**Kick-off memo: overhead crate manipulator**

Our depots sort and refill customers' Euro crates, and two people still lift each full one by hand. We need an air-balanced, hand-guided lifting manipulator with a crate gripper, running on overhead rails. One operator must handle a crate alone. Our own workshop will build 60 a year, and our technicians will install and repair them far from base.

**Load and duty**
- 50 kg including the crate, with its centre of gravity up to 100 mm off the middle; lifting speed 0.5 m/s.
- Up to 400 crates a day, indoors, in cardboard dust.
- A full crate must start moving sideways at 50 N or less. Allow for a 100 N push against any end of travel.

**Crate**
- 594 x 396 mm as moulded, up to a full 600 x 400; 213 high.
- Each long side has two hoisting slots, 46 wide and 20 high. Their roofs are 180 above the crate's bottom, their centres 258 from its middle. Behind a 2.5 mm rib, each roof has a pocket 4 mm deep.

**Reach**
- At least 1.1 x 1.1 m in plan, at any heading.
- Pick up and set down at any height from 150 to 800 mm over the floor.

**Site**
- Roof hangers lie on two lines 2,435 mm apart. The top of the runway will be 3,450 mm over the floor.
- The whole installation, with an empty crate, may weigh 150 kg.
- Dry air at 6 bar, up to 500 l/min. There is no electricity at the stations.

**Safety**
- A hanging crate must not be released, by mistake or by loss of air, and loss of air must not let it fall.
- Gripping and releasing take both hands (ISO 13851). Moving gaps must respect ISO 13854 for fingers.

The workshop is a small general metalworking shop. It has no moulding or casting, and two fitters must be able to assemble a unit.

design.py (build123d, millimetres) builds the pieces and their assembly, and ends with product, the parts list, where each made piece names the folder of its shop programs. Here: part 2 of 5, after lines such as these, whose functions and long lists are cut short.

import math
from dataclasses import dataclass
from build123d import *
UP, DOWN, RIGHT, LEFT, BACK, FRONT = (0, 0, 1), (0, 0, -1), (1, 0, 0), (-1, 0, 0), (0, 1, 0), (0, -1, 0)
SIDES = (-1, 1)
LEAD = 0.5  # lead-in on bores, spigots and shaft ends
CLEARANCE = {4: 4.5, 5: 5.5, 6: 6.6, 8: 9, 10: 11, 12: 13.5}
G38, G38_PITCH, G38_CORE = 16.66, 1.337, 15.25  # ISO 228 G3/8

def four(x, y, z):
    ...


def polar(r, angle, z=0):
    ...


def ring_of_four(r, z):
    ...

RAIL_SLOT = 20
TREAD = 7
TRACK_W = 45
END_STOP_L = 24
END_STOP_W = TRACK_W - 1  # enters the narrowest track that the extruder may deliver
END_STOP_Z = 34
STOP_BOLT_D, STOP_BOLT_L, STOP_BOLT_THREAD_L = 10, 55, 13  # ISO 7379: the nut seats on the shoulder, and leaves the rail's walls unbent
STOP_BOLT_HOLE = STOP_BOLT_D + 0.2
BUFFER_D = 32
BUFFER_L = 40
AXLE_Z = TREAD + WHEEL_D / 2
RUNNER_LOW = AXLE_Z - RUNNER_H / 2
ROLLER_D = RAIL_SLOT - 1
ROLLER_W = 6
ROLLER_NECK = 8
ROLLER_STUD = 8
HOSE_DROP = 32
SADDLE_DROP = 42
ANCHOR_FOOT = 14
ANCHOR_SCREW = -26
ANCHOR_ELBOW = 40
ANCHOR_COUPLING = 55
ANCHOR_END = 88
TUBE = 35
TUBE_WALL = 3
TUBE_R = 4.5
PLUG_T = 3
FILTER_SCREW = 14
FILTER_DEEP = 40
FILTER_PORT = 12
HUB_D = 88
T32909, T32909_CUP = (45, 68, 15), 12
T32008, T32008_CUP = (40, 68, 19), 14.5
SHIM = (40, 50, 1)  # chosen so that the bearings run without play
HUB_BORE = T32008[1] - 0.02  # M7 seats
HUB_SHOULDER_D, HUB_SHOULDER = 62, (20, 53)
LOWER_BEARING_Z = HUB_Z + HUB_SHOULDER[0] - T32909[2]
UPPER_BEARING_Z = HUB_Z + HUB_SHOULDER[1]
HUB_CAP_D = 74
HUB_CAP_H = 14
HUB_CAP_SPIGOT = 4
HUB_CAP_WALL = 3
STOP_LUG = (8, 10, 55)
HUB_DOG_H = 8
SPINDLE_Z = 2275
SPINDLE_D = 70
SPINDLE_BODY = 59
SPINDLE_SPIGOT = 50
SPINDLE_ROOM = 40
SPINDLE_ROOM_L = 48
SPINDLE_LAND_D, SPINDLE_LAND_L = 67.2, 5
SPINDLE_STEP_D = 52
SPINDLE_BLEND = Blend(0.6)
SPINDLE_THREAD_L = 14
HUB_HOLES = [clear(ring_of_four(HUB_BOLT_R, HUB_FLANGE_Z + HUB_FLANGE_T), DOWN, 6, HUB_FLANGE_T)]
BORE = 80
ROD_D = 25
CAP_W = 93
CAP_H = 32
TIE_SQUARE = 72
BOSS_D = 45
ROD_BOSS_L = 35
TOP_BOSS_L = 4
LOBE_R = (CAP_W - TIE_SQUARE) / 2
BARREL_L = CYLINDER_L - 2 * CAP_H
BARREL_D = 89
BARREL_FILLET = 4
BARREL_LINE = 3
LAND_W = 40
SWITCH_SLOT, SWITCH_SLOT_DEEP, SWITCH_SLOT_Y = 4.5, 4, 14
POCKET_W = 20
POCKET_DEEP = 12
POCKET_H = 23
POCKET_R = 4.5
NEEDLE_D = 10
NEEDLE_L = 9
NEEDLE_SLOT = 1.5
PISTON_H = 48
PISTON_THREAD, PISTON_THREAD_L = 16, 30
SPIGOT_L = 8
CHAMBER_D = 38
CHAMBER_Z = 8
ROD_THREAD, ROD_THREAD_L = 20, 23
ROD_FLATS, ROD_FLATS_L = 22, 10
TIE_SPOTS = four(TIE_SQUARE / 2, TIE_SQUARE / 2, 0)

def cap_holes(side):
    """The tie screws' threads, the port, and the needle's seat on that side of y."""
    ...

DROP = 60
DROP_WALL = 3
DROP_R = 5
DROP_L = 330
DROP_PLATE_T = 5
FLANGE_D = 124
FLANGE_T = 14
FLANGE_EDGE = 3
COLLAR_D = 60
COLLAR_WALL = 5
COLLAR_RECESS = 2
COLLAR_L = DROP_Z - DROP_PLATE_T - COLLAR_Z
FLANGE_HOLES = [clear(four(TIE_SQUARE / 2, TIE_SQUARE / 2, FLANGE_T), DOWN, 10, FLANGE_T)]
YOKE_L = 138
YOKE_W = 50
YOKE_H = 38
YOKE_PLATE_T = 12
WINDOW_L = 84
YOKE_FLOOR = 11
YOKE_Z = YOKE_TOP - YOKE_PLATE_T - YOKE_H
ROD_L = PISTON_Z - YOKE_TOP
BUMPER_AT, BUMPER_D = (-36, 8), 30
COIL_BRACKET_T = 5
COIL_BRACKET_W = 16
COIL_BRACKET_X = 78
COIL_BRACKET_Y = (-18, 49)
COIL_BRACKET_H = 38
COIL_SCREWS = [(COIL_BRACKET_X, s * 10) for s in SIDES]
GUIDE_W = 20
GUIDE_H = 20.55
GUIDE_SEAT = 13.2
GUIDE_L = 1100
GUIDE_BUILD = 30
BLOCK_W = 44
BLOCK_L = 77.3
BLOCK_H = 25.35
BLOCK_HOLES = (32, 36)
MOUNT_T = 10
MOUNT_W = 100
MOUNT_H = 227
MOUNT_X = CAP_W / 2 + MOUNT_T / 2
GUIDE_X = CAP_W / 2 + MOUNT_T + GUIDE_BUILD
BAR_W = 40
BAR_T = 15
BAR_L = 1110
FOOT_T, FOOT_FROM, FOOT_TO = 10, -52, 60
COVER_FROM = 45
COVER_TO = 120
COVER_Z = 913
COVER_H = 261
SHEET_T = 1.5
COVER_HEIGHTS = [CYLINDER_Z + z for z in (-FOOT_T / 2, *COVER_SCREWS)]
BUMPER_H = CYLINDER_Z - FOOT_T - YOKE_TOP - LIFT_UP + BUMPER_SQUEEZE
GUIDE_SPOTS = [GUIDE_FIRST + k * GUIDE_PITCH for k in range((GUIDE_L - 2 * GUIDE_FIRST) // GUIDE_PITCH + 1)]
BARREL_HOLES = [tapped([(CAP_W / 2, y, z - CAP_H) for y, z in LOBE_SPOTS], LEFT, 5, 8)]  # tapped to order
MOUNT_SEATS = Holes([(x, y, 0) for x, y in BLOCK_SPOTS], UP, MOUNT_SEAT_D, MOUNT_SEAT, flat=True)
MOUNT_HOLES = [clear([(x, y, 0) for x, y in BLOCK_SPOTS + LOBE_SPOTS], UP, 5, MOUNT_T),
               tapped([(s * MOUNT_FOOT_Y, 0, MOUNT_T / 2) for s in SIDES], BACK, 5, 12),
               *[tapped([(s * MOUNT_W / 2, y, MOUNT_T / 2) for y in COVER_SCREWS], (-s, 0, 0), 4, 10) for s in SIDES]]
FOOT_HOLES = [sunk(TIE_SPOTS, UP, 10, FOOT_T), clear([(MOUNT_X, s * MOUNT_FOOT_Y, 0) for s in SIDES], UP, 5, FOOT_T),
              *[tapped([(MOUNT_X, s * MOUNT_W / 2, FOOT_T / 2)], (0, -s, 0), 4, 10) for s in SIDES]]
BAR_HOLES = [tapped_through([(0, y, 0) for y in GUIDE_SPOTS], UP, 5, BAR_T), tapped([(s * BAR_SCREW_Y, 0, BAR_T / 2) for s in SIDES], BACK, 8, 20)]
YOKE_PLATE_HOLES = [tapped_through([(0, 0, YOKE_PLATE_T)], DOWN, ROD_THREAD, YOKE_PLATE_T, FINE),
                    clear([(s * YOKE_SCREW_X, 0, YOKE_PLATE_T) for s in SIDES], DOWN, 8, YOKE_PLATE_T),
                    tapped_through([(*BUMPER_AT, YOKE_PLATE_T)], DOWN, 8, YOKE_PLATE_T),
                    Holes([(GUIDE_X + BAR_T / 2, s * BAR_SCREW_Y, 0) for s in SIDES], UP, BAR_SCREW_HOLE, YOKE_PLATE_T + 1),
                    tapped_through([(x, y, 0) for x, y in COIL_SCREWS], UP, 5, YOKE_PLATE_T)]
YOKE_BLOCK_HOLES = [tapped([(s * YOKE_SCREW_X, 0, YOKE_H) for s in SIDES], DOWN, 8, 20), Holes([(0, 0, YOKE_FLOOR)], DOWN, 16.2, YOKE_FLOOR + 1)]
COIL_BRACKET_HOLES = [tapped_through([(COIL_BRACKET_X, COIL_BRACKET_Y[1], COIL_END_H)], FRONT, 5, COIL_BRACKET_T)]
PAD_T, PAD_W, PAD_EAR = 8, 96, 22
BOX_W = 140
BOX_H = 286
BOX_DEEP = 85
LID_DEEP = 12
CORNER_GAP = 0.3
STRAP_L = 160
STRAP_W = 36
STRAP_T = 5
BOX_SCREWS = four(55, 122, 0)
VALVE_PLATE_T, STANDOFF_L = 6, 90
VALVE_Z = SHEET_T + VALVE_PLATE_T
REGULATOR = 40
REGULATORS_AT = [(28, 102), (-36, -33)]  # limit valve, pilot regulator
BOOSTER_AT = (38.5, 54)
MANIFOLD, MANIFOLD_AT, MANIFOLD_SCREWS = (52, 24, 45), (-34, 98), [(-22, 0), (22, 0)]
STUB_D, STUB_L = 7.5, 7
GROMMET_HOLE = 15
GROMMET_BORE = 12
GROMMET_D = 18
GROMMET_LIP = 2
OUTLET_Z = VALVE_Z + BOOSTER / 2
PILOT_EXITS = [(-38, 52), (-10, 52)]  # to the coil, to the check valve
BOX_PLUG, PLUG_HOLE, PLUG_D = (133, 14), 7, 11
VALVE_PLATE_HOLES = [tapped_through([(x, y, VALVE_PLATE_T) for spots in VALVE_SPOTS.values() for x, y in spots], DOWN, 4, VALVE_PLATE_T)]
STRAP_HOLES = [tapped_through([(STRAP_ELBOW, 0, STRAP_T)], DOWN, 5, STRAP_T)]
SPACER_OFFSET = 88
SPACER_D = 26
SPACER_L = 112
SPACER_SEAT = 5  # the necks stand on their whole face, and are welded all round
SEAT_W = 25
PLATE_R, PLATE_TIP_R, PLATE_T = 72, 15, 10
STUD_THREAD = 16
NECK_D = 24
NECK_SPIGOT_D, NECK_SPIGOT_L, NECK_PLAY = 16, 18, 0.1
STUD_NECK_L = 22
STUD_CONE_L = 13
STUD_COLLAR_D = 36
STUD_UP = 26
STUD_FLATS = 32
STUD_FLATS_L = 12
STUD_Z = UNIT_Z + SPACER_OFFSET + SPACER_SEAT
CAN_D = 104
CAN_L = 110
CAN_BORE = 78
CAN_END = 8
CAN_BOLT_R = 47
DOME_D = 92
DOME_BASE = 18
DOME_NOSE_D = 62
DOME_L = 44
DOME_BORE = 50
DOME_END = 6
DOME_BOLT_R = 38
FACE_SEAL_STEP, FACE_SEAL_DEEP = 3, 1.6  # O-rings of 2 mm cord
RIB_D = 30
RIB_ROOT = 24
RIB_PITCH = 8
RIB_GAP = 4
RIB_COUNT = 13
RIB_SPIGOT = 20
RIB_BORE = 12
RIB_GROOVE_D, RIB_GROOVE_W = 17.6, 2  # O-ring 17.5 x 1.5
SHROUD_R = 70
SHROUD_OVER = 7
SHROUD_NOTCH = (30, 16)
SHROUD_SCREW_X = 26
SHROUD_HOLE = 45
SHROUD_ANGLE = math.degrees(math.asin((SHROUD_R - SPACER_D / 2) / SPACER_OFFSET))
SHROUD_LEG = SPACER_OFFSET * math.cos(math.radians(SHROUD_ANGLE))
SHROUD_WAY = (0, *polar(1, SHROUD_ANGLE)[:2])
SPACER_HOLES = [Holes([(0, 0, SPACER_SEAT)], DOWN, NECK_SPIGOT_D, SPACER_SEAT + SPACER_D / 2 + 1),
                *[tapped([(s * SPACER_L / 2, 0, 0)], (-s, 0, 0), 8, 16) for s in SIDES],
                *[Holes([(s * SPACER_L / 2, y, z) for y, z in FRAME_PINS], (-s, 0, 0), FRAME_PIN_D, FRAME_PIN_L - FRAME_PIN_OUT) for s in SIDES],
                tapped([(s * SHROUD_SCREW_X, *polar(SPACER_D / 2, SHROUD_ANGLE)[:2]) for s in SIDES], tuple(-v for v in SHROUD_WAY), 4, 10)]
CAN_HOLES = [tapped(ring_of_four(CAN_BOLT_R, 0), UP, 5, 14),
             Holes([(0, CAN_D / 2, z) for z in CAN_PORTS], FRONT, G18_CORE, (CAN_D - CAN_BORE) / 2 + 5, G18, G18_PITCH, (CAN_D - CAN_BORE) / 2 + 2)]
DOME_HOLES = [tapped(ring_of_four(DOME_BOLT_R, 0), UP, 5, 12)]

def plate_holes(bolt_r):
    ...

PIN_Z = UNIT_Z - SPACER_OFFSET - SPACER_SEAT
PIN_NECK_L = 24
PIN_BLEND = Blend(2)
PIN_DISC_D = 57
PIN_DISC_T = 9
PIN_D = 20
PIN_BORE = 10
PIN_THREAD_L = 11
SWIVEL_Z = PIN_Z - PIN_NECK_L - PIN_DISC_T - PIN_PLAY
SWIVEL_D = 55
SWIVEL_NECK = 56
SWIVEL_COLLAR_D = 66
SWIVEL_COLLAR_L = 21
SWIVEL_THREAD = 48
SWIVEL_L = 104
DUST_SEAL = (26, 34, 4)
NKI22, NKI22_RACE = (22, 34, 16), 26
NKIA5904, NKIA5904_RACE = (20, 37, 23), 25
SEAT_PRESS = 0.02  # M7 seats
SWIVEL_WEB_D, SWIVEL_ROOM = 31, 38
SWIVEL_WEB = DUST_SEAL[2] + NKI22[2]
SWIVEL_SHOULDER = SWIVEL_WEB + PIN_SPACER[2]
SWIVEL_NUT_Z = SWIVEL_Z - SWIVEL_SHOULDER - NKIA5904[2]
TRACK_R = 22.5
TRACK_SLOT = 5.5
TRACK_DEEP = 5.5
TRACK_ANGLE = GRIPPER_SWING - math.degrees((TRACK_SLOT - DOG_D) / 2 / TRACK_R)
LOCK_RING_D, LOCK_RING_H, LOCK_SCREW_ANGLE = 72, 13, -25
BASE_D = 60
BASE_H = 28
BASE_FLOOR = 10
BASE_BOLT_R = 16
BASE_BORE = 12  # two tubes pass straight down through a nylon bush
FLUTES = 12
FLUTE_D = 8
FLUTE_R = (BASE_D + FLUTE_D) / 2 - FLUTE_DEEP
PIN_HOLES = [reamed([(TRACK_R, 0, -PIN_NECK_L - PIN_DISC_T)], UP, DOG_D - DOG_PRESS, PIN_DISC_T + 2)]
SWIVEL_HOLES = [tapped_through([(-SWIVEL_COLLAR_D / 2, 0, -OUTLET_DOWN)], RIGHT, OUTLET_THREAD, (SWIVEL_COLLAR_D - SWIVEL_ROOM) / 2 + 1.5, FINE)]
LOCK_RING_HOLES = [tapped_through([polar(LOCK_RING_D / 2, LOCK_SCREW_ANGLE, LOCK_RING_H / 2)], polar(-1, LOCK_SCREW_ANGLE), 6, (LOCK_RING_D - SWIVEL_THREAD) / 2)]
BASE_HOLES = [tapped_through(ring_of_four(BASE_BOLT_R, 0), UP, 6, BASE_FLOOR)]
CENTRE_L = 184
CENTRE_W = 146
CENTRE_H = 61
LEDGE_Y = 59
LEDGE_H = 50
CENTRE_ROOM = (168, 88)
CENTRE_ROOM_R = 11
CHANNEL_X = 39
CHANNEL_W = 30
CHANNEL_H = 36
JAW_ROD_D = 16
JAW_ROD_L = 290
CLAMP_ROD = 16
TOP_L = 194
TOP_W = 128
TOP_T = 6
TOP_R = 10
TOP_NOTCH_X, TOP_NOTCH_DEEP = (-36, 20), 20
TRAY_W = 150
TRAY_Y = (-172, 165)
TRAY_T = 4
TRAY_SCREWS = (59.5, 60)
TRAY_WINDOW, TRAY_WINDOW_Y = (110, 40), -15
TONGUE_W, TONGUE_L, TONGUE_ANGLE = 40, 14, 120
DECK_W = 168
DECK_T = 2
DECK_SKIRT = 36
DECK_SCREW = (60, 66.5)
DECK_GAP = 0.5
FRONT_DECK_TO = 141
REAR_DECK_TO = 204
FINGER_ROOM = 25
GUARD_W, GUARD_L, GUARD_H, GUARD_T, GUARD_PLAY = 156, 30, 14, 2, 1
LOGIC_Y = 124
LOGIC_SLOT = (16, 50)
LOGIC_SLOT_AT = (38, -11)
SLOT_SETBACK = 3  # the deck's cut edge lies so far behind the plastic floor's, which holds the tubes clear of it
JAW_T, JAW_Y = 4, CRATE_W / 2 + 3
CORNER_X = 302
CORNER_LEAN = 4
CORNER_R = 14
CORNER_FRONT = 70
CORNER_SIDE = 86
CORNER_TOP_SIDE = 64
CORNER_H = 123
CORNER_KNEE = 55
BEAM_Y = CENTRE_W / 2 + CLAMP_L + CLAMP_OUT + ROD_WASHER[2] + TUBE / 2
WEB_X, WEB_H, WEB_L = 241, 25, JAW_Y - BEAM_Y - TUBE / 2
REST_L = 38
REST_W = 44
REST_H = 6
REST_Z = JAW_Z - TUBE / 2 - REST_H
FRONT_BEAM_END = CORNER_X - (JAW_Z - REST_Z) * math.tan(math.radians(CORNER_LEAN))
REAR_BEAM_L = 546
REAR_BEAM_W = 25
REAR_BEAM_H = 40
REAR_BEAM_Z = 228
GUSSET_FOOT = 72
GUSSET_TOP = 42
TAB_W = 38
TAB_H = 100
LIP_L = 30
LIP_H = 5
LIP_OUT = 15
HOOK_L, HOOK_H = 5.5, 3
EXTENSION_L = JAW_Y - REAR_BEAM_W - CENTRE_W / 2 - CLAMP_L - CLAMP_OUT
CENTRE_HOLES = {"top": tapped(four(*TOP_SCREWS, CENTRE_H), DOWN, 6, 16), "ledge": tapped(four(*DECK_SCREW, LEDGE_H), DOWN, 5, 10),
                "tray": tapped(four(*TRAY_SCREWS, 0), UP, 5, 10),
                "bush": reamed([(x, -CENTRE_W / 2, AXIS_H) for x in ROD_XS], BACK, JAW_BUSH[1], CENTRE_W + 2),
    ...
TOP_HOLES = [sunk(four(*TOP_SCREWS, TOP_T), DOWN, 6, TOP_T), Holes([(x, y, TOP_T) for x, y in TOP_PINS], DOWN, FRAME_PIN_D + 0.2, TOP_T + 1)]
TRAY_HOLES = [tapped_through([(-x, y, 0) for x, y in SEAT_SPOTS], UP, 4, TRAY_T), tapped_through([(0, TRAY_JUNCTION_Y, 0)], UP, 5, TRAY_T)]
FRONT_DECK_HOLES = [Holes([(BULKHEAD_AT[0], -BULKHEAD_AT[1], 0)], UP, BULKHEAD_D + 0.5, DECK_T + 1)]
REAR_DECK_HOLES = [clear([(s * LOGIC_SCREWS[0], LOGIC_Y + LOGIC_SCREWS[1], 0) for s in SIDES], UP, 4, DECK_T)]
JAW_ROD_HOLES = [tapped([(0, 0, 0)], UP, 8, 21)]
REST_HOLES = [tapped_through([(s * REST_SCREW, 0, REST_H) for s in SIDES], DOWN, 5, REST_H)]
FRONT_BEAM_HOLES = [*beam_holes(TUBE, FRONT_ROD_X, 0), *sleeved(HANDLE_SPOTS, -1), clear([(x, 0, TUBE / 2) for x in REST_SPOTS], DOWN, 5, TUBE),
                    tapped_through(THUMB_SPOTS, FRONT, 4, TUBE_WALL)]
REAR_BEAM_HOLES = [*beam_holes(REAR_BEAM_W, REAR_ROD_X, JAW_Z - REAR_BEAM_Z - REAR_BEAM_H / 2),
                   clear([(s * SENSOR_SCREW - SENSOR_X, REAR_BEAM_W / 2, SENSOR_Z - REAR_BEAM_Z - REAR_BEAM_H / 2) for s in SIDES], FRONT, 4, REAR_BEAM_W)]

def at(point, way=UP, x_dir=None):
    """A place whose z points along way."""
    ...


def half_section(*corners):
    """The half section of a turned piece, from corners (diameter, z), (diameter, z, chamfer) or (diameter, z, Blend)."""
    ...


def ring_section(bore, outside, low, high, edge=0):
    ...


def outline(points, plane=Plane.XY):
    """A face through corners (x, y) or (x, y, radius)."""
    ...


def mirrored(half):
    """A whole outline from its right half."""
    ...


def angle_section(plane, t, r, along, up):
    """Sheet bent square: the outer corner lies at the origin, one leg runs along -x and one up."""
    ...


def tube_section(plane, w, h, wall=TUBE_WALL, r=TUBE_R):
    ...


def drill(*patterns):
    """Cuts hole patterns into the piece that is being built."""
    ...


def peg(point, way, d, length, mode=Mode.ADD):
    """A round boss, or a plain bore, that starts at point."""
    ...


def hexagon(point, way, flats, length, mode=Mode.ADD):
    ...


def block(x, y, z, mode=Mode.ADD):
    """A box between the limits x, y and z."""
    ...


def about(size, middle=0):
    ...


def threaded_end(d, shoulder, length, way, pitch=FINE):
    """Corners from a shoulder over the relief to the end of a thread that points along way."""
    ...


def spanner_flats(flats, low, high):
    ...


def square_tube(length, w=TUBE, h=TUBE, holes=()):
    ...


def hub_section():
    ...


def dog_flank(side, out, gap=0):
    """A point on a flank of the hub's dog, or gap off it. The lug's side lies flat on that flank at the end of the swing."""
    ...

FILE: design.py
def make_hub_housing():
    """Both bearings' cups are pressed in against the shoulder; the upper one carries the load."""
    inner, outer = HUB_SHOULDER_D / 2, HUB_D / 2 + 1
    dog = [tuple(dog_flank(side, out))[:2] for side, out in ((-1, inner), (-1, outer), (1, outer), (1, inner))]
    with BuildPart() as part:
        revolve(hub_section(), Axis.Z)
        with BuildSketch():
            Circle(HUB_D / 2)
            add(outline(dog), mode=Mode.SUBTRACT)
        extrude(amount=-HUB_DOG_H, mode=Mode.SUBTRACT)
        drill(*HUB_HOLES)
    return part.part


def make_hub_cap():
    spigot, room = HUB_BORE + 0.09, T32008[1] - 2 * HUB_CAP_WALL
    with BuildPart() as part:
        revolve(half_section((room, -HUB_CAP_SPIGOT), (spigot, -HUB_CAP_SPIGOT, LEAD), (spigot, 0), (HUB_CAP_D, 0), (HUB_CAP_D, HUB_CAP_H, 2),
                             (0, HUB_CAP_H), (0, HUB_CAP_H - HUB_CAP_WALL), (room, HUB_CAP_H - HUB_CAP_WALL)), Axis.Z)
    return part.part


def make_head_spindle():
    """Solid where it bends; the nut clamps the upper cone and the shim on their shoulder."""
    land, shoulder, upper = SPINDLE_BODY + SPINDLE_LAND_L, LOWER_BEARING_Z - SPINDLE_Z, UPPER_BEARING_Z - SHIM[2] - SPINDLE_Z
    seat, thread = shoulder + T32909[2] + 1, UPPER_BEARING_Z + T32008[2] - SPINDLE_Z
    lower, d, top, root = T32909[0] + 0.01, T32008[0], thread + SPINDLE_THREAD_L, T32008[0] - 2.3
    with BuildPart() as part:
        revolve(half_section((SPINDLE_ROOM, -DROP_PLATE_T), (SPINDLE_SPIGOT, -DROP_PLATE_T, LEAD), (SPINDLE_SPIGOT, 0), (SPINDLE_D, 0, LEAD),
                             (SPINDLE_D, SPINDLE_BODY, 1), (SPINDLE_LAND_D, SPINDLE_BODY), (SPINDLE_LAND_D, land, LEAD), (SPINDLE_STEP_D, land),
                             (SPINDLE_STEP_D, shoulder, LEAD), (lower, shoulder, SPINDLE_BLEND), (lower, seat), (lower - 0.5, seat + 1), (lower - 0.5, upper, 0.3), (d, upper),
                             (d, thread - 2), (root, thread - 2), (root, thread + 1), (d, thread + 1), (d, top, 1), (0, top),
                             (0, SPINDLE_ROOM_L - DROP_PLATE_T), (SPINDLE_ROOM, SPINDLE_ROOM_L - DROP_PLATE_T)), Axis.Z)
    return part.part


def make_stop_lug():
    """Welded along both sides, up to the 8 mm at the top that the hub's dog meets."""
    deep, wide, long = STOP_LUG
    with BuildPart() as part:
        block(about(deep), about(wide), (-long, 0))
    return part.part


def make_drop_plate():
    with BuildPart() as part:
        with BuildSketch():
            RectangleRounded(DROP, DROP, DROP_R)
            Circle(SPINDLE_SPIGOT / 2 + 0.15, mode=Mode.SUBTRACT)
        extrude(amount=DROP_PLATE_T)
    return part.part


def make_drop_tube():
    with BuildPart() as part:
        extrude(tube_section(Plane.XY, DROP, DROP, DROP_WALL, DROP_R), DROP_L)
    return part.part


def make_foot_collar():
    with BuildPart() as part:
        with BuildSketch():
            Circle(COLLAR_D / 2)
            Circle(COLLAR_D / 2 - COLLAR_WALL, mode=Mode.SUBTRACT)
        extrude(amount=COLLAR_L)
    return part.part


def make_foot_flange():
    """ISO 15552 bore 80: centred on the 45 spigot, four M10 on a 72 square."""
    seat, pilot = COLLAR_D + 0.4, BOSS_D + 0.2
    with BuildPart() as part:
        revolve(half_section((pilot, 0, LEAD), (FLANGE_D, 0, 1), (FLANGE_D, FLANGE_T, FLANGE_EDGE), (seat, FLANGE_T),
                             (seat, FLANGE_T - COLLAR_RECESS), (pilot, FLANGE_T - COLLAR_RECESS)), Axis.Z)
        drill(*FLANGE_HOLES)
    return part.part


# ================================================================ guide and yoke

def make_foot_plate():
    with BuildPart() as part:
        with BuildSketch():
            with Locations(((FOOT_FROM + FOOT_TO) / 2, 0)):
                RectangleRounded(FOOT_TO - FOOT_FROM, MOUNT_W, 3)
            Circle(BOSS_D / 2 + 0.25, mode=Mode.SUBTRACT)
        extrude(amount=FOOT_T)
        drill(*FOOT_HOLES)
    return part.part


def flat_bar(x, y, t, holes):
    with BuildPart() as part:
        block(x, y, (0, t))
        drill(*holes)
    return part.part


def make_guide_mount():
    return flat_bar(about(MOUNT_W), (0, MOUNT_H), MOUNT_T, [MOUNT_SEATS, *MOUNT_HOLES])


def make_guide_bar():
    return flat_bar(about(BAR_W), (0, BAR_L), BAR_T, BAR_HOLES)


def make_yoke_plate():
    return flat_bar((-YOKE_L / 2, GUIDE_X + BAR_T), about(YOKE_W), YOKE_PLATE_T, YOKE_PLATE_HOLES)


def make_yoke_block():
    with BuildPart() as part:
        block(about(YOKE_L), about(YOKE_W), (0, YOKE_H))
        block(about(WINDOW_L), about(YOKE_W), (YOKE_FLOOR, YOKE_H), Mode.SUBTRACT)
        drill(*YOKE_BLOCK_HOLES)
    return part.part


def make_coil_bracket():
    (low, high), t = COIL_BRACKET_Y, COIL_BRACKET_T
    with BuildPart() as part:
        extrude(angle_section(Plane((COIL_BRACKET_X, high, 0), x_dir=BACK, z_dir=RIGHT), t, t, high - low, COIL_BRACKET_H), COIL_BRACKET_W / 2, both=True)
        with Locations(*COIL_SCREWS):
            Hole(CLEARANCE[5] / 2, t)
        drill(*COIL_BRACKET_HOLES)
    return part.part


def channel(t, w, y, up, skirts=None):
    """Sheet with two sides bent up, w over them; skirts: where these begin and end."""
    start, end = skirts or y
    with BuildPart() as part:
        block(about(w - 4 * t), y, (0, t))
        for s in SIDES:
            side = Plane((s * w / 2, (start + end) / 2, 0), x_dir=(s, 0, 0), z_dir=(0, -s, 0))
            extrude(angle_section(side, t, t, 3 * t, up), (end - start) / 2, both=True)
    return part.part


def make_guide_cover():
    w = MOUNT_W + 2 * SHEET_T
    with BuildPart() as part:
        add(channel(SHEET_T, w, (0, COVER_H), COVER_TO - COVER_FROM))
        for z in COVER_HEIGHTS:
            peg((-w, z - COVER_Z, COVER_TO - MOUNT_X), RIGHT, CLEARANCE[4], 2 * w, Mode.SUBTRACT)
    return part.part


# ================================================================ control box

def tray(deep):
    """The box or its lid: four sides bent up, with relieved corners."""
    t = SHEET_T
    with BuildPart() as part:
        Box(BOX_W - 4 * t, BOX_H - 4 * t, t, align=(Align.CENTER, Align.CENTER, Align.MIN))
        for angle, out, wide in ((0, BOX_W, BOX_H), (90, BOX_H, BOX_W), (180, BOX_W, BOX_H), (270, BOX_H, BOX_W)):
            side = Plane(polar(out / 2, angle), x_dir=polar(1, angle), z_dir=polar(1, angle - 90))
            extrude(angle_section(side, t, t, 3 * t, deep), wide / 2 - 2 * t, both=True)
            with BuildSketch(side):
                with Locations((-t, 3 * t)):
                    Rectangle(t, deep - 3 * t, align=Align.MIN)
            extrude(amount=wide / 2 - t - CORNER_GAP, both=True)
        with Locations(*BOX_SCREWS):
            Hole(CLEARANCE[6] / 2, t)
    return part.part


def make_control_box():
    with BuildPart() as part:
        add(tray(BOX_DEEP))
        peg((BOX_W / 2, BOOSTER_AT[1], OUTLET_Z), LEFT, G38 + 1.34, SHEET_T, Mode.SUBTRACT)
        peg((REGULATORS_AT[0][0], BOX_H / 2, VALVE_Z + REGULATOR / 2), FRONT, 10, SHEET_T, Mode.SUBTRACT)
        peg((MANIFOLD_AT[0], BOX_H / 2, OUTLET_Z), FRONT, GROMMET_HOLE, SHEET_T, Mode.SUBTRACT)
        peg((BOX_W / 2, *BOX_PLUG), LEFT, PLUG_HOLE, SHEET_T, Mode.SUBTRACT)
        for x, z in PILOT_EXITS:
            peg((x, -BOX_H / 2, z), BACK, GROMMET_HOLE, SHEET_T, Mode.SUBTRACT)
    return part.part


def make_box_lid():
    return tray(LID_DEEP)


def make_valve_plate():
    with BuildPart() as part:
        with BuildSketch():
            RectangleRounded(BOX_W - 4 * SHEET_T - 1, BOX_H - 4 * SHEET_T - 1, 4)
            with Locations(*BOX_SCREWS):
                Circle(CLEARANCE[6] / 2, mode=Mode.SUBTRACT)
        extrude(amount=VALVE_PLATE_T)
        drill(*VALVE_PLATE_HOLES)
    return part.part


def make_box_pad():
    x, y, _ = BOX_SCREWS[-1]
    ear, top, low = x + PAD_EAR / 2, y + PAD_EAR / 2, y - PAD_EAR / 2
    with BuildPart() as part:
        with BuildSketch():
            add(outline(mirrored([(ear, -top, 5), (ear, -low, 5), (PAD_W / 2, -low, 4), (PAD_W / 2, low, 4), (ear, low, 5), (ear, top, 5)])))
            with Locations(*BOX_SCREWS):
                Circle(CLEARANCE[6] / 2, mode=Mode.SUBTRACT)
        extrude(amount=PAD_T)
    return part.part


def make_strap():
    with BuildPart() as part:
        with BuildSketch():
            RectangleRounded(STRAP_L, STRAP_W, 2)
            with Locations(*[(s * BOX_SCREWS[-1][0], 0) for s in SIDES]):
                Circle(CLEARANCE[6] / 2, mode=Mode.SUBTRACT)
        extrude(amount=STRAP_T)
        drill(*STRAP_HOLES)
    return part.part


# ================================================================ intermediate unit

def make_hanger_stud():
    """Its nut takes 80 N m, so that the collar stays on its seat up to 150 N m of tilt."""
    top, spigot = YOKE_Z - STUD_Z, NECK_SPIGOT_D - NECK_PLAY
    with BuildPart() as part:
        revolve(half_section((0, -NECK_SPIGOT_L), (spigot, -NECK_SPIGOT_L, LEAD), (spigot, 0), (NECK_D, 0, LEAD), (NECK_D, STUD_NECK_L),
                             (STUD_COLLAR_D, STUD_NECK_L + STUD_CONE_L), (STUD_COLLAR_D, top, 1), *threaded_end(STUD_THREAD, top, STUD_UP, 1),
                             (0, top + STUD_UP)), Axis.Z)
        spanner_flats(STUD_FLATS, top - STUD_FLATS_L, top)
    return part.part


def spacer_section():
    low, high = about(SPACER_L)
    return half_section((0, low), (SPACER_D, low, LEAD), (SPACER_D, high, LEAD), (0, high))


def make_spacer():
    with BuildPart() as part:
        revolve(Rot(0, 90, 0) * spacer_section(), Axis.X)
        block(about(SEAT_W), about(SPACER_D), (SPACER_SEAT, SPACER_D), Mode.SUBTRACT)
        drill(*SPACER_HOLES)
    return part.part


def side_plate(bolt_r):
    lean = math.degrees(math.asin((PLATE_R - PLATE_TIP_R) / SPACER_OFFSET))
    (x, y, _), (u, v, _) = polar(PLATE_R, lean), polar(PLATE_TIP_R, lean)
    with BuildPart() as part:
        with BuildSketch():
            with BuildLine():
                for s in SIDES:
                    ThreePointArc((s * x, -y), (s * PLATE_R, 0), (s * x, y))
                    ThreePointArc((-u, s * (SPACER_OFFSET + v)), (0, s * (SPACER_OFFSET + PLATE_TIP_R)), (u, s * (SPACER_OFFSET + v)))
                    for k in SIDES:
                        Line((k * x, s * y), (k * u, s * (SPACER_OFFSET + v)))
            make_face()
        extrude(amount=PLATE_T)
        drill(*plate_holes(bolt_r))
    return part.part


def make_can_plate():
    return side_plate(CAN_BOLT_R)


def make_dome_plate():
    return side_plate(DOME_BOLT_R)


def face_seal(bore):
    return [(bore, FACE_SEAL_DEEP), (bore + 2 * FACE_SEAL_STEP, FACE_SEAL_DEEP), (bore + 2 * FACE_SEAL_STEP, 0)]


def make_reservoir_can():
    with BuildPart() as part:
        revolve(half_section(*face_seal(CAN_BORE), (CAN_D, 0, LEAD), (CAN_D, CAN_L, 3), (0, CAN_L), (0, CAN_L - CAN_END), (CAN_BORE, CAN_L - CAN_END)), Axis.Z)
        drill(*CAN_HOLES)
    return part.part


def make_reservoir_dome():
    with BuildPart() as part:
        revolve(half_section(*face_seal(DOME_BORE), (DOME_D, 0, LEAD), (DOME_D, DOME_BASE, 2), (DOME_NOSE_D, DOME_BASE), (DOME_NOSE_D, DOME_L, 1.5),
                             (0, DOME_L), (0, DOME_L - DOME_END), (DOME_BORE, DOME_L - DOME_END)), Axis.Z)
        drill(*DOME_HOLES)
    return part.part


def make_ribbed_tube():
    """Joins the can to the dome through both plates."""
    shoulder, end, spigot = SPACER_L / 2 - 0.1, SPACER_L / 2 + PLATE_T - 0.5, RIB_SPIGOT - 0.08
    low, high = about(RIB_GROOVE_W, (SPACER_L + PLATE_T) / 2)
    half = [(RIB_D, shoulder, LEAD), (spigot, shoulder), (spigot, low), (RIB_GROOVE_D, low), (RIB_GROOVE_D, high), (spigot, high), (spigot, end, LEAD), (RIB_BORE, end)]
    with BuildPart() as part:
        revolve(half_section(*half, *[(c[0], -c[1], *c[2:]) for c in reversed(half)]), Axis.Z)
        for k in range(RIB_COUNT):
            revolve(ring_section(RIB_ROOT, RIB_D + 1, *about(RIB_GAP, (k - (RIB_COUNT - 1) / 2) * RIB_PITCH)), Axis.Z, mode=Mode.SUBTRACT)
    return part.part


def make_shroud():
    """Closes the back of the frame. One leg lies along -y, and the roll starts at y = 0."""
    t, leg, w = SHEET_T, SHROUD_LEG + SHROUD_OVER, SPACER_L - 1
    roll = Axis((0, 0, SHROUD_R + t), RIGHT)
    with BuildPart() as part:
        with BuildSketch():
            with Locations((0, -leg / 2)):
                Rectangle(w, leg)
            with Locations((0, -leg)):
                RectangleRounded(SHROUD_NOTCH[0], 2 * SHROUD_NOTCH[1], 6, mode=Mode.SUBTRACT)
            with Locations(*[(s * SHROUD_SCREW_X, -SHROUD_LEG) for s in SIDES]):
                Circle(CLEARANCE[4] / 2, mode=Mode.SUBTRACT)
        extrude(amount=t)
        mirror(about=Plane(roll.position, z_dir=SHROUD_WAY))
        with BuildSketch(Plane.XZ):
            Rectangle(w, t, align=(Align.CENTER, Align.MIN))
        revolve(axis=roll, revolution_arc=2 * SHROUD_ANGLE)
        peg((0, SHROUD_HOLE - SHROUD_LEG, 0), UP, GROMMET_HOLE, t, Mode.SUBTRACT)
    return part.part


# ================================================================ gripper swivel

def make_swivel_pin():
    """Hollow for the gripper's four tubes; the disc keeps dust out and carries the stop pin."""
    disc, upper, lower, thread = -PIN_NECK_L - PIN_DISC_T, SWIVEL_Z - DUST_SEAL[2] - PIN_Z, SWIVEL_Z - SWIVEL_SHOULDER + 0.5 - PIN_Z, SWIVEL_NUT_Z - PIN_Z
    spigot, root, end = NECK_SPIGOT_D - NECK_PLAY, PIN_D - 1.5, thread - PIN_THREAD_L
    with BuildPart() as part:
        revolve(half_section((PIN_BORE, end, LEAD), (PIN_D, end, 0.7), (PIN_D, thread - 0.5), (root, thread - 0.5), (root, thread + 1.5), (PIN_D, thread + 1.5),
                             (PIN_D, lower), (NKI22[0], lower, LEAD), (NKI22[0], upper), (DUST_SEAL[0], upper, LEAD), (DUST_SEAL[0], disc),
                             (PIN_DISC_D, disc, LEAD), (PIN_DISC_D, -PIN_NECK_L, 1), (NECK_D, -PIN_NECK_L, PIN_BLEND), (NECK_D, 0, LEAD),
                             (spigot, 0), (spigot, NECK_SPIGOT_L, LEAD), (PIN_BORE, NECK_SPIGOT_L, LEAD)), Axis.Z)
        drill(*PIN_HOLES)
    return part.part


def track_outline():
    with BuildSketch() as track:
        SlotArc(Edge.make_circle(TRACK_R, start_angle=-TRACK_ANGLE, end_angle=TRACK_ANGLE), TRACK_SLOT)
    return track.sketch


def make_swivel_housing():
    """It hangs by the web on the lower bearing."""
    collar, upper, lower, seat = -SWIVEL_NECK - SWIVEL_COLLAR_L, NKI22[1] - SEAT_PRESS, NKIA5904[1] - SEAT_PRESS, SWIVEL_NUT_Z - SWIVEL_Z
    with BuildPart() as part:
        revolve(half_section((upper, 0, LEAD), (SWIVEL_D, 0, LEAD), (SWIVEL_D, -SWIVEL_NECK), (SWIVEL_COLLAR_D, -SWIVEL_NECK, 2.5), (SWIVEL_COLLAR_D, collar, 1),
                             *threaded_end(SWIVEL_THREAD, collar, SWIVEL_L + collar, -1), (SWIVEL_ROOM, -SWIVEL_L, LEAD),
                             (SWIVEL_ROOM, seat - 1), (lower, seat), (lower, -SWIVEL_SHOULDER), (SWIVEL_WEB_D, -SWIVEL_SHOULDER),
                             (SWIVEL_WEB_D, -SWIVEL_WEB), (upper, -SWIVEL_WEB)), Axis.Z)
        extrude(track_outline(), TRACK_DEEP, dir=DOWN, mode=Mode.SUBTRACT)
        drill(*SWIVEL_HOLES)
    return part.part


def make_lock_ring():
    """Knurled; it locks the base on the housing's thread."""
    with BuildPart() as part:
        revolve(half_section((SWIVEL_THREAD, 0, LEAD), (LOCK_RING_D, 0, 1.5), (LOCK_RING_D, LOCK_RING_H, 1.5), (SWIVEL_THREAD, LOCK_RING_H, LEAD)), Axis.Z)
        drill(*LOCK_RING_HOLES)
    return part.part


def make_swivel_base():
    relief = SWIVEL_THREAD + 0.5
    with BuildPart() as part:
        revolve(half_section((BASE_BORE, 0), (BASE_D, 0, LEAD), (BASE_D, BASE_H, LEAD), (SWIVEL_THREAD, BASE_H, LEAD), (SWIVEL_THREAD, BASE_FLOOR + 4),
                             (relief, BASE_FLOOR + 4), (relief, BASE_FLOOR), (BASE_BORE, BASE_FLOOR)), Axis.Z)
        with BuildSketch():
            with PolarLocations(FLUTE_R, FLUTES):
                Circle(FLUTE_D / 2)
        extrude(amount=BASE_H, mode=Mode.SUBTRACT)
        drill(*BASE_HOLES)
    return part.part


# ================================================================ gripper

def make_top_plate():
    x, y, (left, right) = TOP_L / 2, TOP_W / 2, TOP_NOTCH_X
    notch = [(left, -y, 5), (left, TOP_NOTCH_DEEP - y, 5), (right, TOP_NOTCH_DEEP - y, 5), (right, -y, 5)]
    with BuildPart() as part:
        with BuildSketch():
            add(outline([(-x, -y, TOP_R), *notch, (x, -y, TOP_R), (x, y, TOP_R), (-x, y, TOP_R)]))
            Circle(BASE_BORE / 2 + LEAD, mode=Mode.SUBTRACT)
            with Locations(*ring_of_four(BASE_BOLT_R, 0)):
                Circle(CLEARANCE[6] / 2, mode=Mode.SUBTRACT)
        extrude(amount=TOP_T)
        drill(*TOP_HOLES)
    return part.part

def make_centre_block():
    """Carries both jaws in bushes that are reamed in line; two channels take the tubes."""
    with BuildPart() as part:
        with BuildSketch():
            Rectangle(CENTRE_L, CENTRE_W)
            RectangleRounded(*CENTRE_ROOM, CENTRE_ROOM_R, mode=Mode.SUBTRACT)
        extrude(amount=CENTRE_H)
        for s in SIDES:
            block(about(CENTRE_L), (s * LEDGE_Y, s * CENTRE_W / 2), (LEDGE_H, CENTRE_H), Mode.SUBTRACT)
            block(about(CHANNEL_W, s * CHANNEL_X), about(CENTRE_W), (CHANNEL_H, CENTRE_H), Mode.SUBTRACT)
        drill(*CENTRE_HOLES.values())
    return part.part


def make_guard_tray():
    """Lying on its back, with the tongue bent up."""
    bend = Axis((0, TRAY_Y[1], 2 * TRAY_T), RIGHT)
    root = Plane((0, TRAY_Y[1], TRAY_T / 2), x_dir=RIGHT, z_dir=BACK)
    with BuildPart() as part:
        with BuildSketch():
            with Locations((0, sum(TRAY_Y) / 2)):
                RectangleRounded(TRAY_W, TRAY_Y[1] - TRAY_Y[0], 6)
            with Locations((0, TRAY_WINDOW_Y)):
                RectangleRounded(*TRAY_WINDOW, 10, mode=Mode.SUBTRACT)
            with Locations(*four(*TRAY_SCREWS, 0)):
                Circle(CLEARANCE[5] / 2, mode=Mode.SUBTRACT)
        extrude(amount=TRAY_T)
        with BuildSketch(root) as tongue:
            Rectangle(TONGUE_W, TRAY_T)
        revolve(axis=bend, revolution_arc=TONGUE_ANGLE)
        extrude(tongue.sketch.rotate(bend, TONGUE_ANGLE), TONGUE_L)
        drill(*TRAY_HOLES)
    return part.part


def deck(end, beam, holes, slots=()):
    """A cover over one jaw cylinder, lying on its back; beam: where the shut beam begins."""
    with BuildPart() as part:
        add(channel(DECK_T, DECK_W, (LEDGE_Y + DECK_GAP, end), DECK_SKIRT, (CENTRE_W / 2 + DECK_GAP, beam - FINGER_ROOM)))
        with Locations(*[(s * DECK_SCREW[0], DECK_SCREW[1]) for s in SIDES]):
            Hole(CLEARANCE[5] / 2, DECK_T)
        for spot in slots:
            with BuildSketch():
                with Locations(spot):
                    SlotOverall(LOGIC_SLOT[1] + 2 * SLOT_SETBACK, LOGIC_SLOT[0] + 2 * SLOT_SETBACK, rotation=90)
            extrude(amount=DECK_T, mode=Mode.SUBTRACT)
        drill(*holes)
    return part.part


def make_front_deck():
    return deck(FRONT_DECK_TO, BEAM_Y - TUBE / 2, FRONT_DECK_HOLES)


def make_rear_deck():
    return deck(REAR_DECK_TO, JAW_Y - REAR_BEAM_W, REAR_DECK_HOLES, [(s * LOGIC_SLOT_AT[0], LOGIC_Y + LOGIC_SLOT_AT[1]) for s in SIDES])


def make_finger_guard():
    with BuildPart() as part:
        extrude(angle_section(Plane.XZ, GUARD_T, GUARD_T, GUARD_L, GUARD_H), GUARD_W / 2, both=True)
    return part.part


def make_jaw_rod():
    with BuildPart() as part:
        revolve(half_section((0, 0), (JAW_ROD_D, 0, LEAD), (JAW_ROD_D, JAW_ROD_L, 1), (0, JAW_ROD_L)), Axis.Z)
        drill(*JAW_ROD_HOLES)
    return part.part


def make_rod_extension():
    with BuildPart() as part:
        revolve(ring_section(CLEARANCE[8], CLAMP_ROD, 0, EXTENSION_L, LEAD), Axis.Z)
    return part.part


def make_front_beam():
    """Its ends are mitred to the corner plates."""
    with BuildPart() as part:
        add(square_tube(2 * CORNER_X, holes=FRONT_BEAM_HOLES))
        for s in SIDES:
            x, z, _ = polar(1, CORNER_LEAN)
            split(bisect_by=Plane((s * FRONT_BEAM_END, 0, 0), z_dir=(s * x, 0, z)), keep=Keep.BOTTOM)
    return part.part


def make_rear_beam():
    return square_tube(REAR_BEAM_L, REAR_BEAM_W, REAR_BEAM_H, REAR_BEAM_HOLES)


def corner_plate(side):
    """Wraps a front corner of the crate. The front leg lies on z = 0, and y points down the crate."""
    with BuildPart() as part:
        extrude(angle_section(Plane.XZ, JAW_T, CORNER_R, CORNER_FRONT, CORNER_SIDE), CORNER_H, dir=BACK)
        extrude(outline([(0, CORNER_TOP_SIDE), (CORNER_H - CORNER_KNEE, CORNER_SIDE), (0, CORNER_SIDE)], Plane.YZ), JAW_T, dir=LEFT, mode=Mode.SUBTRACT)
        fillet(part.edges().filter_by(Axis.X).filter_by(lambda e: e.center().Z > CORNER_TOP_SIDE - 1 and abs(e.length - JAW_T) < 0.01), 4)
        if side < 0:
            mirror(about=Plane.YZ, mode=Mode.REPLACE)
    return part.part


def make_right_corner_plate():
    return corner_plate(1)


def make_left_corner_plate():
    return corner_plate(-1)


def plate(points, t=JAW_T):
    with BuildPart() as part:
        extrude(outline(points), t, dir=UP)
    return part.part


def make_corner_web():
    return plate([(0, -WEB_H / 2), (WEB_L, -WEB_H / 2), (WEB_L, WEB_H / 2), (0, WEB_H / 2)])


def make_rear_gusset():
    """Closes the rear beam's end, and stands on the crate's rim while the jaws move."""
    high = REAR_BEAM_Z + REAR_BEAM_H - REST_Z
    return plate([(0, 0), (0, high), (-GUSSET_TOP, high, 5), (-GUSSET_FOOT, 0, 3)])


def make_rear_tab():
    """Reaches down behind the crate to its lip"""
    return plate(mirrored([(TAB_W / 2, -TAB_H, 5), (TAB_W / 2, 0, 2)]))


def make_jaw_lip():
    """Welded at its ends and underside; the crate hangs on z = 0, and the hook's nose leads in at 45 degrees."""
    heel = LIP_OUT - HOOK_L
    with BuildPart() as part:
        extrude(outline([(0, -LIP_H), (LIP_OUT, -LIP_H), (LIP_OUT, 0), (LIP_OUT - HOOK_H, HOOK_H), (heel, HOOK_H), (heel, 0), (0, 0)], Plane.YZ), LIP_L / 2, both=True)
    return part.part


def make_rest_pad():
    """Stands on the crate's rim while the jaws move."""
    with BuildPart() as part:
        with BuildSketch():
            RectangleRounded(REST_L, REST_W, 3)
        extrude(amount=REST_H)
        drill(*REST_HOLES)
    return part.part


# ================================================================ standard parts

SOCKET_HEAD = {4: (7, 3), 5: (8.5, 4), 6: (10, 5), 8: (13, 6), 10: (16, 8)}  # head, key
BUTTON_HEAD = {4: (7.6, 2.5), 5: (9.5, 3), 6: (10.5, 4), 8: (14, 5)}
SUNK_KEY = {5: 3, 6: 4, 8: 5, 10: 6}
HEXAGON = {4: (7, 2.8, 3.2, 5), 8: (13, 5.3, 6.8, 9.2), 10: (16, 6.4, 8.4, 11.4), 12: (18, 7.5, 10.8, 14.4), 16: (24, 10, 14.8, 0), 20: (30, 12.5, 18, 0)}  # flats, head, nut, lock nut


def shank(d, length):
    return [(d, -length, 0.5), (0, -length)]


def make_socket_screw(d, length):
    head, key = SOCKET_HEAD[d]
    with BuildPart() as part:
        revolve(half_section((0, d), (head, d, d / 10), (head, 0), (d, 0), *shank(d, length)), Axis.Z)
        hexagon((0, 0, d), DOWN, key, 0.55 * d, Mode.SUBTRACT)
    return part.part


def make_button_screw(d, length):
    (head, key), high = BUTTON_HEAD[d], 0.55 * d
    with BuildPart() as part:
        revolve(half_section((0, high), (0.45 * head, high), (0.9 * head, 0.4 * high), (head, 0.15 * high), (head, 0), (d, 0), *shank(d, length)), Axis.Z)
        hexagon((0, 0, high), DOWN, key, 0.6 * high, Mode.SUBTRACT)
    return part.part


def make_sunk_screw(d, length):
    with BuildPart() as part:
        revolve(half_section((0, 0), (2.24 * d, 0), (d, -0.62 * d), *shank(d, length)), Axis.Z)
        hexagon((0, 0, 0), DOWN, SUNK_KEY[d], 0.44 * d, Mode.SUBTRACT)
    return part.part


def make_set_screw(d, length):
    with BuildPart() as part:
        revolve(half_section((0, 0), (d, 0), *shank(d, length)), Axis.Z)
        hexagon((0, 0, 0), DOWN, d / 2, 0.6 * d, Mode.SUBTRACT)
    return part.part


def make_hex_bolt(d, length):
    with BuildPart() as part:
        revolve(half_section((0, 0), (d, 0), *shank(d, length)), Axis.Z)
        hexagon((0, 0, 0), UP, *HEXAGON[d][:2])
    return part.part


def make_shoulder_screw():
    with BuildPart() as part:
        revolve(half_section((0, 7), (16, 7, LEAD), (16, 0), (STOP_BOLT_D, 0), (STOP_BOLT_D, -STOP_BOLT_L), (8, -STOP_BOLT_L), *shank(8, STOP_BOLT_L + STOP_BOLT_THREAD_L)), Axis.Z)
        hexagon((0, 0, 7), DOWN, 5, 4, Mode.SUBTRACT)
    return part.part


def make_lock_nut(d):
    flats, _, high, top = HEXAGON[d]
    with BuildPart() as part:
        hexagon((0, 0, 0), UP, flats, high)
        revolve(half_section((0, high), (0.94 * flats, high), (0.8 * flats, top), (0, top)), Axis.Z)
        peg((0, 0, 0), UP, d, top, Mode.SUBTRACT)
    return part.part


def make_nut(d, thin=False):
    high = d / 2 if thin else HEXAGON[d][2]
    with BuildPart() as part:
        hexagon((0, 0, 0), UP, HEXAGON[d][0], high)
        peg((0, 0, 0), UP, d, high, Mode.SUBTRACT)
    return part.part


def make_ring(bore, outside, width, edge=0):
    """A washer, shim, bush, sleeve or closed bearing."""
    with BuildPart() as part:
        revolve(ring_section(bore, outside, 0, width, edge), Axis.Z)
    return part.part


def make_bush(bore, outside, length):
    return make_ring(bore + 0.05, outside + 0.04, length, 0.3)


def make_insert(d, length):
    with BuildPart() as part:
        revolve(ring_section(d, d + 1, -length, 0), Axis.Z)
    return part.part


def make_split_ring(bore, outside, width, gap):
    with BuildPart() as part:
        revolve(ring_section(bore, outside, 0, width), Axis.Z)
        block((0, outside), about(gap), (0, width), Mode.SUBTRACT)
    return part.part


def make_dowel(d, length):
    """ISO 8734, hardened and ground to m6."""
    with BuildPart() as part:
        revolve(half_section((0, 0), (d + 0.01, 0, d / 10), (d + 0.01, length, d / 10), (0, length)), Axis.Z)
    return part.part


def make_spring_pin(d, length):
    """ISO 8752, as it sits in its hole."""
    bore, outside = 0.6 * d, d + 0.04
    with BuildPart() as part:
        revolve(half_section((bore, 0), (outside, 0, LEAD), (outside, length, LEAD), (bore, length)), Axis.Z)
        block((0, d), about(0.4), (0, length), Mode.SUBTRACT)
    return part.part


def make_o_ring(bore, cord):
    with BuildPart() as part:
        Torus((bore + cord) / 2, cord / 2)
    return part.part


def make_lip_seal(bore, outside, width):
    """A U-cup that opens toward +z."""
    lip = (outside - bore) * 0.3
    with BuildPart() as part:
        revolve(half_section((bore, 0, 0.5), (outside, 0, 0.5), (outside, width), (outside - lip, width), ((bore + outside) / 2, width / 2),
                             (bore + lip, width), (bore, width)), Axis.Z)
    return part.part


def taper(size, cup, play):
    """The face between a cone, with its rollers, and its cup, from the cup's back at z = 0."""
    bore, outside, _ = size
    return [(outside - 0.36 * (outside - bore) + play, 0), (outside - 0.15 * (outside - bore) + play, cup)]


def make_cone(size, cup):
    (bore, outside, width), (small, large) = size, taper(size, cup, 0)
    rib = bore + 0.45 * (outside - bore)
    with BuildPart() as part:
        revolve(half_section((bore, 0, LEAD), (small[0], 0), large, (rib, cup), (rib, width), (bore, width, 1)), Axis.Z)
    return part.part


def make_cup(size, cup):
    small, large = taper(size, cup, 0.02)
    with BuildPart() as part:
        revolve(half_section(small, (size[1], 0, LEAD), (size[1], cup, 0.3), large), Axis.Z)
    return part.part


def needle_race(size, race, balls, play):
    """The inner ring's outside; balls: the width of an angular contact row at z = 0, whose rib is 3 higher."""
    rib = [(race + 6 + play, 0), (race + 6 + play, balls - 3), (race + play, balls)] if balls else [(race + play, 0)]
    return [*rib, (race + play, size[2])]


def make_inner_ring(size, race, balls=0):
    with BuildPart() as part:
        revolve(half_section((size[0], 0, 0.3), *needle_race(size, race, balls, 0), (size[0], size[2], 0.3)), Axis.Z)
    return part.part


def make_outer_ring(size, race, balls=0):
    """With the needles and balls, which stand 1 back from its faces."""
    (_, outside, width), inside, lip = size, needle_race(size, race, balls, 0.04), size[1] - 4
    with BuildPart() as part:
        revolve(half_section((lip, 0), (lip, 1), (inside[0][0], 1), *inside[1:-1], (inside[-1][0], width - 1), (lip, width - 1), (lip, width),
                             (outside, width, LEAD), (outside, 0, LEAD)), Axis.Z)
    return part.part


def make_slotted_nut(d, outside, high):
    with BuildPart() as part:
        revolve(half_section((d, 0), (outside, 0, 2), (outside, high, 1), (d, high)), Axis.Z)
        with PolarLocations(outside / 2, 4):
            Box(5, 6, 3 * high, mode=Mode.SUBTRACT)
    return part.part


def make_slot_nut(w, length, t):
    with BuildPart() as part:
        block(about(length), about(w), (-t, 0))
        peg((0, 0, 0), DOWN, 8, t, Mode.SUBTRACT)
    return part.part


def make_tube_plug():
    room = TUBE - 2 * TUBE_WALL + 0.06
    with BuildPart() as part:
        with BuildSketch():
            RectangleRounded(TUBE, TUBE, TUBE_R)
        extrude(amount=PLUG_T)
        extrude(tube_section(Plane.XY, room, room, 1.2, TUBE_R - TUBE_WALL), -14)
    return part.part


def make_standoff():
    with BuildPart() as part:
        hexagon((0, 0, 0), UP, 10, STANDOFF_L)
        peg((0, 0, 0), UP, 6, 14, Mode.SUBTRACT)
        peg((0, 0, STANDOFF_L), DOWN, 6, 14, Mode.SUBTRACT)
    return part.part


def make_grommet():
    low, high = -GROMMET_LIP, SHEET_T + GROMMET_LIP
    with BuildPart() as part:
        revolve(half_section((GROMMET_BORE, low), (GROMMET_D, low, 1), (GROMMET_D, 0), (GROMMET_HOLE, 0), (GROMMET_HOLE, SHEET_T),
                             (GROMMET_D, SHEET_T), (GROMMET_D, high, 1), (GROMMET_BORE, high)), Axis.Z)
    return part.part


# ================================================================ bought units

def make_barrel():
    corner, land = TIE_SQUARE / math.sqrt(2) + LOBE_R, CAP_W / 2
    with BuildPart() as part:
        with BuildSketch() as section:
            Circle(BARREL_D / 2)
            with Locations(*TIE_SPOTS):
                Circle(LOBE_R)
            fillet(section.vertices().filter_by(lambda v: abs(math.hypot(v.X, v.Y) - BARREL_D / 2) < 0.01 and min(abs(v.X), abs(v.Y)) > 1), BARREL_FILLET)
            with PolarLocations(0, 2, angular_range=180):
                RectangleRounded(CAP_W, LAND_W, 1.5)
            with Locations(*[Rot(0, 0, 90 * k) * Pos(land, s * SWITCH_SLOT_Y) for k in range(4) for s in SIDES]):
                Rectangle(2 * SWITCH_SLOT_DEEP, SWITCH_SLOT, mode=Mode.SUBTRACT)
            with Locations(*ring_of_four(corner, 0)):
                Circle(BARREL_LINE / 2, mode=Mode.SUBTRACT)
            Circle(BORE / 2, mode=Mode.SUBTRACT)
        extrude(amount=BARREL_L)
        drill(*BARREL_HOLES)
    return part.part


def cylinder_cap(boss, side):
    """z = 0 is its outer face, and the spigot enters the barrel; side: where the needle lies along y."""
    with BuildPart() as part:
        with BuildSketch():
            RectangleRounded(CAP_W, CAP_W, LOBE_R)
        extrude(amount=CAP_H)
        revolve(half_section((0, 0), (0, -boss), (BOSS_D, -boss, 1), (BOSS_D, 0)), Axis.Z)
        peg((0, 0, CAP_H), UP, BORE, SPIGOT_L)
        peg((0, 0, CHAMBER_Z), UP, CHAMBER_D, CAP_H, Mode.SUBTRACT)
        with BuildSketch():
            with Locations(at((0, side * CAP_W / 2, 0), UP, (0, side, 0)), Pos(CAP_W / 2, 0)):
                RectangleRounded(2 * POCKET_DEEP, POCKET_W, POCKET_R)
        extrude(amount=POCKET_H, mode=Mode.SUBTRACT)
        drill(*cap_holes(side))
    return part.part


def make_rod_cap():
    with BuildPart() as part:
        add(cylinder_cap(ROD_BOSS_L, -1))
        peg((0, 0, CHAMBER_Z), DOWN, ROD_D + 0.06, CHAMBER_Z + ROD_BOSS_L, Mode.SUBTRACT)
    return part.part


def make_top_cap():
    return cylinder_cap(TOP_BOSS_L, 1)


def make_cushion_needle():
    with BuildPart() as part:
        revolve(half_section((0, 0), (NEEDLE_D, 0, LEAD), (NEEDLE_D, -NEEDLE_L), (0, -NEEDLE_L)), Axis.Z)
        block(about(2 * NEEDLE_D), about(NEEDLE_SLOT), (-NEEDLE_SLOT, 0), Mode.SUBTRACT)
    return part.part


def make_piston():
    with BuildPart() as part:
        revolve(half_section((0, 0), (BORE - 0.06, 0, 1), (BORE - 0.06, PISTON_H, 1), (0, PISTON_H)), Axis.Z)
        peg((0, 0, 0), UP, PISTON_THREAD, PISTON_THREAD_L + 4, Mode.SUBTRACT)
    return part.part


def make_piston_rod():
    """The ISO 15552 rod thread, M20 x 1.5, ordered short; it screws into the yoke plate and takes a jam nut."""
    with BuildPart() as part:
        revolve(half_section((0, -ROD_THREAD_L), *threaded_end(ROD_THREAD, 0, ROD_THREAD_L, -1)[::-1], (ROD_D, 0, 1), (ROD_D, ROD_L), (0, ROD_L)), Axis.Z)
        peg((0, 0, ROD_L), UP, PISTON_THREAD, PISTON_THREAD_L)
        spanner_flats(ROD_FLATS, 0, ROD_FLATS_L)
    return part.part


def make_guide_roller():
    """z = 0 is the shoulder that bears on the plate; the roller hangs toward +z."""
    near = RUNNER_LOW - (TREAD + ROLLER_W) / 2
    with BuildPart() as part:
        revolve(half_section((0, near + ROLLER_W), (ROLLER_D, near + ROLLER_W, LEAD), (ROLLER_D, near, LEAD), (ROLLER_NECK, near), (ROLLER_NECK, 0), (5, 0), *shank(5, ROLLER_STUD)), Axis.Z)
        hexagon((0, 0, near + ROLLER_W), DOWN, 3, 3, Mode.SUBTRACT)
    return part.part


def guide_section(play=0):
    w, top = GUIDE_W / 2 + play, GUIDE_H + play
    return outline(mirrored([(w, 0), (w, 5), (w - 2.5, 7.5), (w - 2.5, 10), (w, 12.5), (w, top - 1.5), (w - 1.5, top)]), Plane.XZ)


def make_profile_rail():
    with BuildPart() as part:
        extrude(guide_section(), GUIDE_L, dir=BACK)
        with Locations(*[(0, y, GUIDE_H) for y in GUIDE_SPOTS]):
            CounterBoreHole(3, 4.7, GUIDE_H - GUIDE_SEAT, GUIDE_H)
    return part.part


def make_ball_block():
    with BuildPart() as part:
        block(about(BLOCK_W), about(49.6), (GUIDE_BUILD - BLOCK_H, GUIDE_BUILD))
        block(about(BLOCK_W - 2), about(BLOCK_L), (GUIDE_BUILD - BLOCK_H, GUIDE_BUILD - 1))
        extrude(guide_section(0.04), BLOCK_L, both=True, mode=Mode.SUBTRACT)
        for spot in four(BLOCK_HOLES[0] / 2, BLOCK_HOLES[1] / 2, GUIDE_BUILD):
            peg(spot, DOWN, 5, 7.5, Mode.SUBTRACT)
    return part.part


def make_bumper():
    with BuildPart() as part:
        revolve(half_section((0, BUMPER_H), (BUMPER_D - 4, BUMPER_H, 1), (BUMPER_D, 0), (8, 0), *shank(8, 10)), Axis.Z)
    return part.part


def make_end_stop():
    """The hose carrier passes under it."""
    with BuildPart() as part:
        block(about(END_STOP_L), about(END_STOP_W), about(BUFFER_D + 2, END_STOP_Z))
        peg((0, -TRACK_W / 2, AXLE_Z), BACK, STOP_BOLT_HOLE, TRACK_W, Mode.SUBTRACT)
    return part.part


def make_travel_buffer():
    with BuildPart() as part:
        peg((END_STOP_L / 2, 0, END_STOP_Z), RIGHT, BUFFER_D, BUFFER_L)
        fillet(part.edges().sort_by(Axis.X)[-1], 3)
    return part.part


def make_carrier_glider():
    with BuildPart() as part:
        block(about(60), about(TRACK_W - 1), (TREAD, TREAD + 8))
        block(about(40), about(RAIL_SLOT - 1), (-4, TREAD))
        block(about(40), about(RAIL_SLOT + 12), (-4, -0.5))
        block(about(14), about(RAIL_SLOT - 1), (-SADDLE_DROP, -4))
        peg((-7, 0, -HOSE_DROP), RIGHT, 12, 14, Mode.SUBTRACT)
    return part.part


def make_carrier_saddle():
    with BuildPart() as part:
        block(about(84), about(34), (-SADDLE_DROP - 26, -SADDLE_DROP))
        fillet(part.edges().filter_by(Axis.Y), 6)
        for x in (-30, 0, 30):
            peg((x, -17, -SADDLE_DROP - 26), BACK, 18, 34)
    return part.part


def make_anchor_foot():
    with BuildPart() as part:
        block((ANCHOR_SCREW - 10, 20), about(40), (-ANCHOR_FOOT, 0))
        fillet(part.edges().filter_by(Axis.Z), 6)
        peg((ANCHOR_SCREW, 0, 0), DOWN, CLEARANCE[8], ANCHOR_FOOT, Mode.SUBTRACT)
    return part.part


def make_anchor_elbow():
    with BuildPart() as part:
        peg((0, 0, -ANCHOR_FOOT), DOWN, 22, ANCHOR_COUPLING - ANCHOR_FOOT)
        peg((0, 0, -ANCHOR_ELBOW), RIGHT, 17, 26)
    return part.part


def make_anchor_coupling():
    with BuildPart() as part:
        revolve(half_section((0, -ANCHOR_COUPLING), (32, -ANCHOR_COUPLING, 3), (32, -ANCHOR_END, 7), (0, -ANCHOR_END)), Axis.Z)
    return part.part


def make_filter_regulator():
    middle = FILTER_DEEP / 2
    with BuildPart() as part:
        block(about(40), (-28, 10), (0, FILTER_DEEP))
        peg((0, -28, middle), FRONT, 40, 40)
        fillet(part.edges().sort_by(Axis.Y)[0], 12)
        peg((0, 10, middle), BACK, 18, 14)
        peg((-30, -FILTER_PORT, middle), RIGHT, 17, 60)
        for s in SIDES:
            peg((s * FILTER_SCREW, 0, 0), UP, CLEARANCE[5], FILTER_DEEP, Mode.SUBTRACT)
    return part.part


def valve_body(size, screws, ports):
    """A block on two M4 screws, with push-in fittings on its front."""
    with BuildPart() as part:
        block(about(size[0]), about(size[1]), (0, size[2]))
        fillet(part.edges().filter_by(Axis.Z), 2)
        for spot in screws:
            peg((*spot, 0), UP, CLEARANCE[4], size[2], Mode.SUBTRACT)
        for spot in ports.values():
            peg((*spot, size[2]), UP, STUB_D, STUB_L)
    return part.part
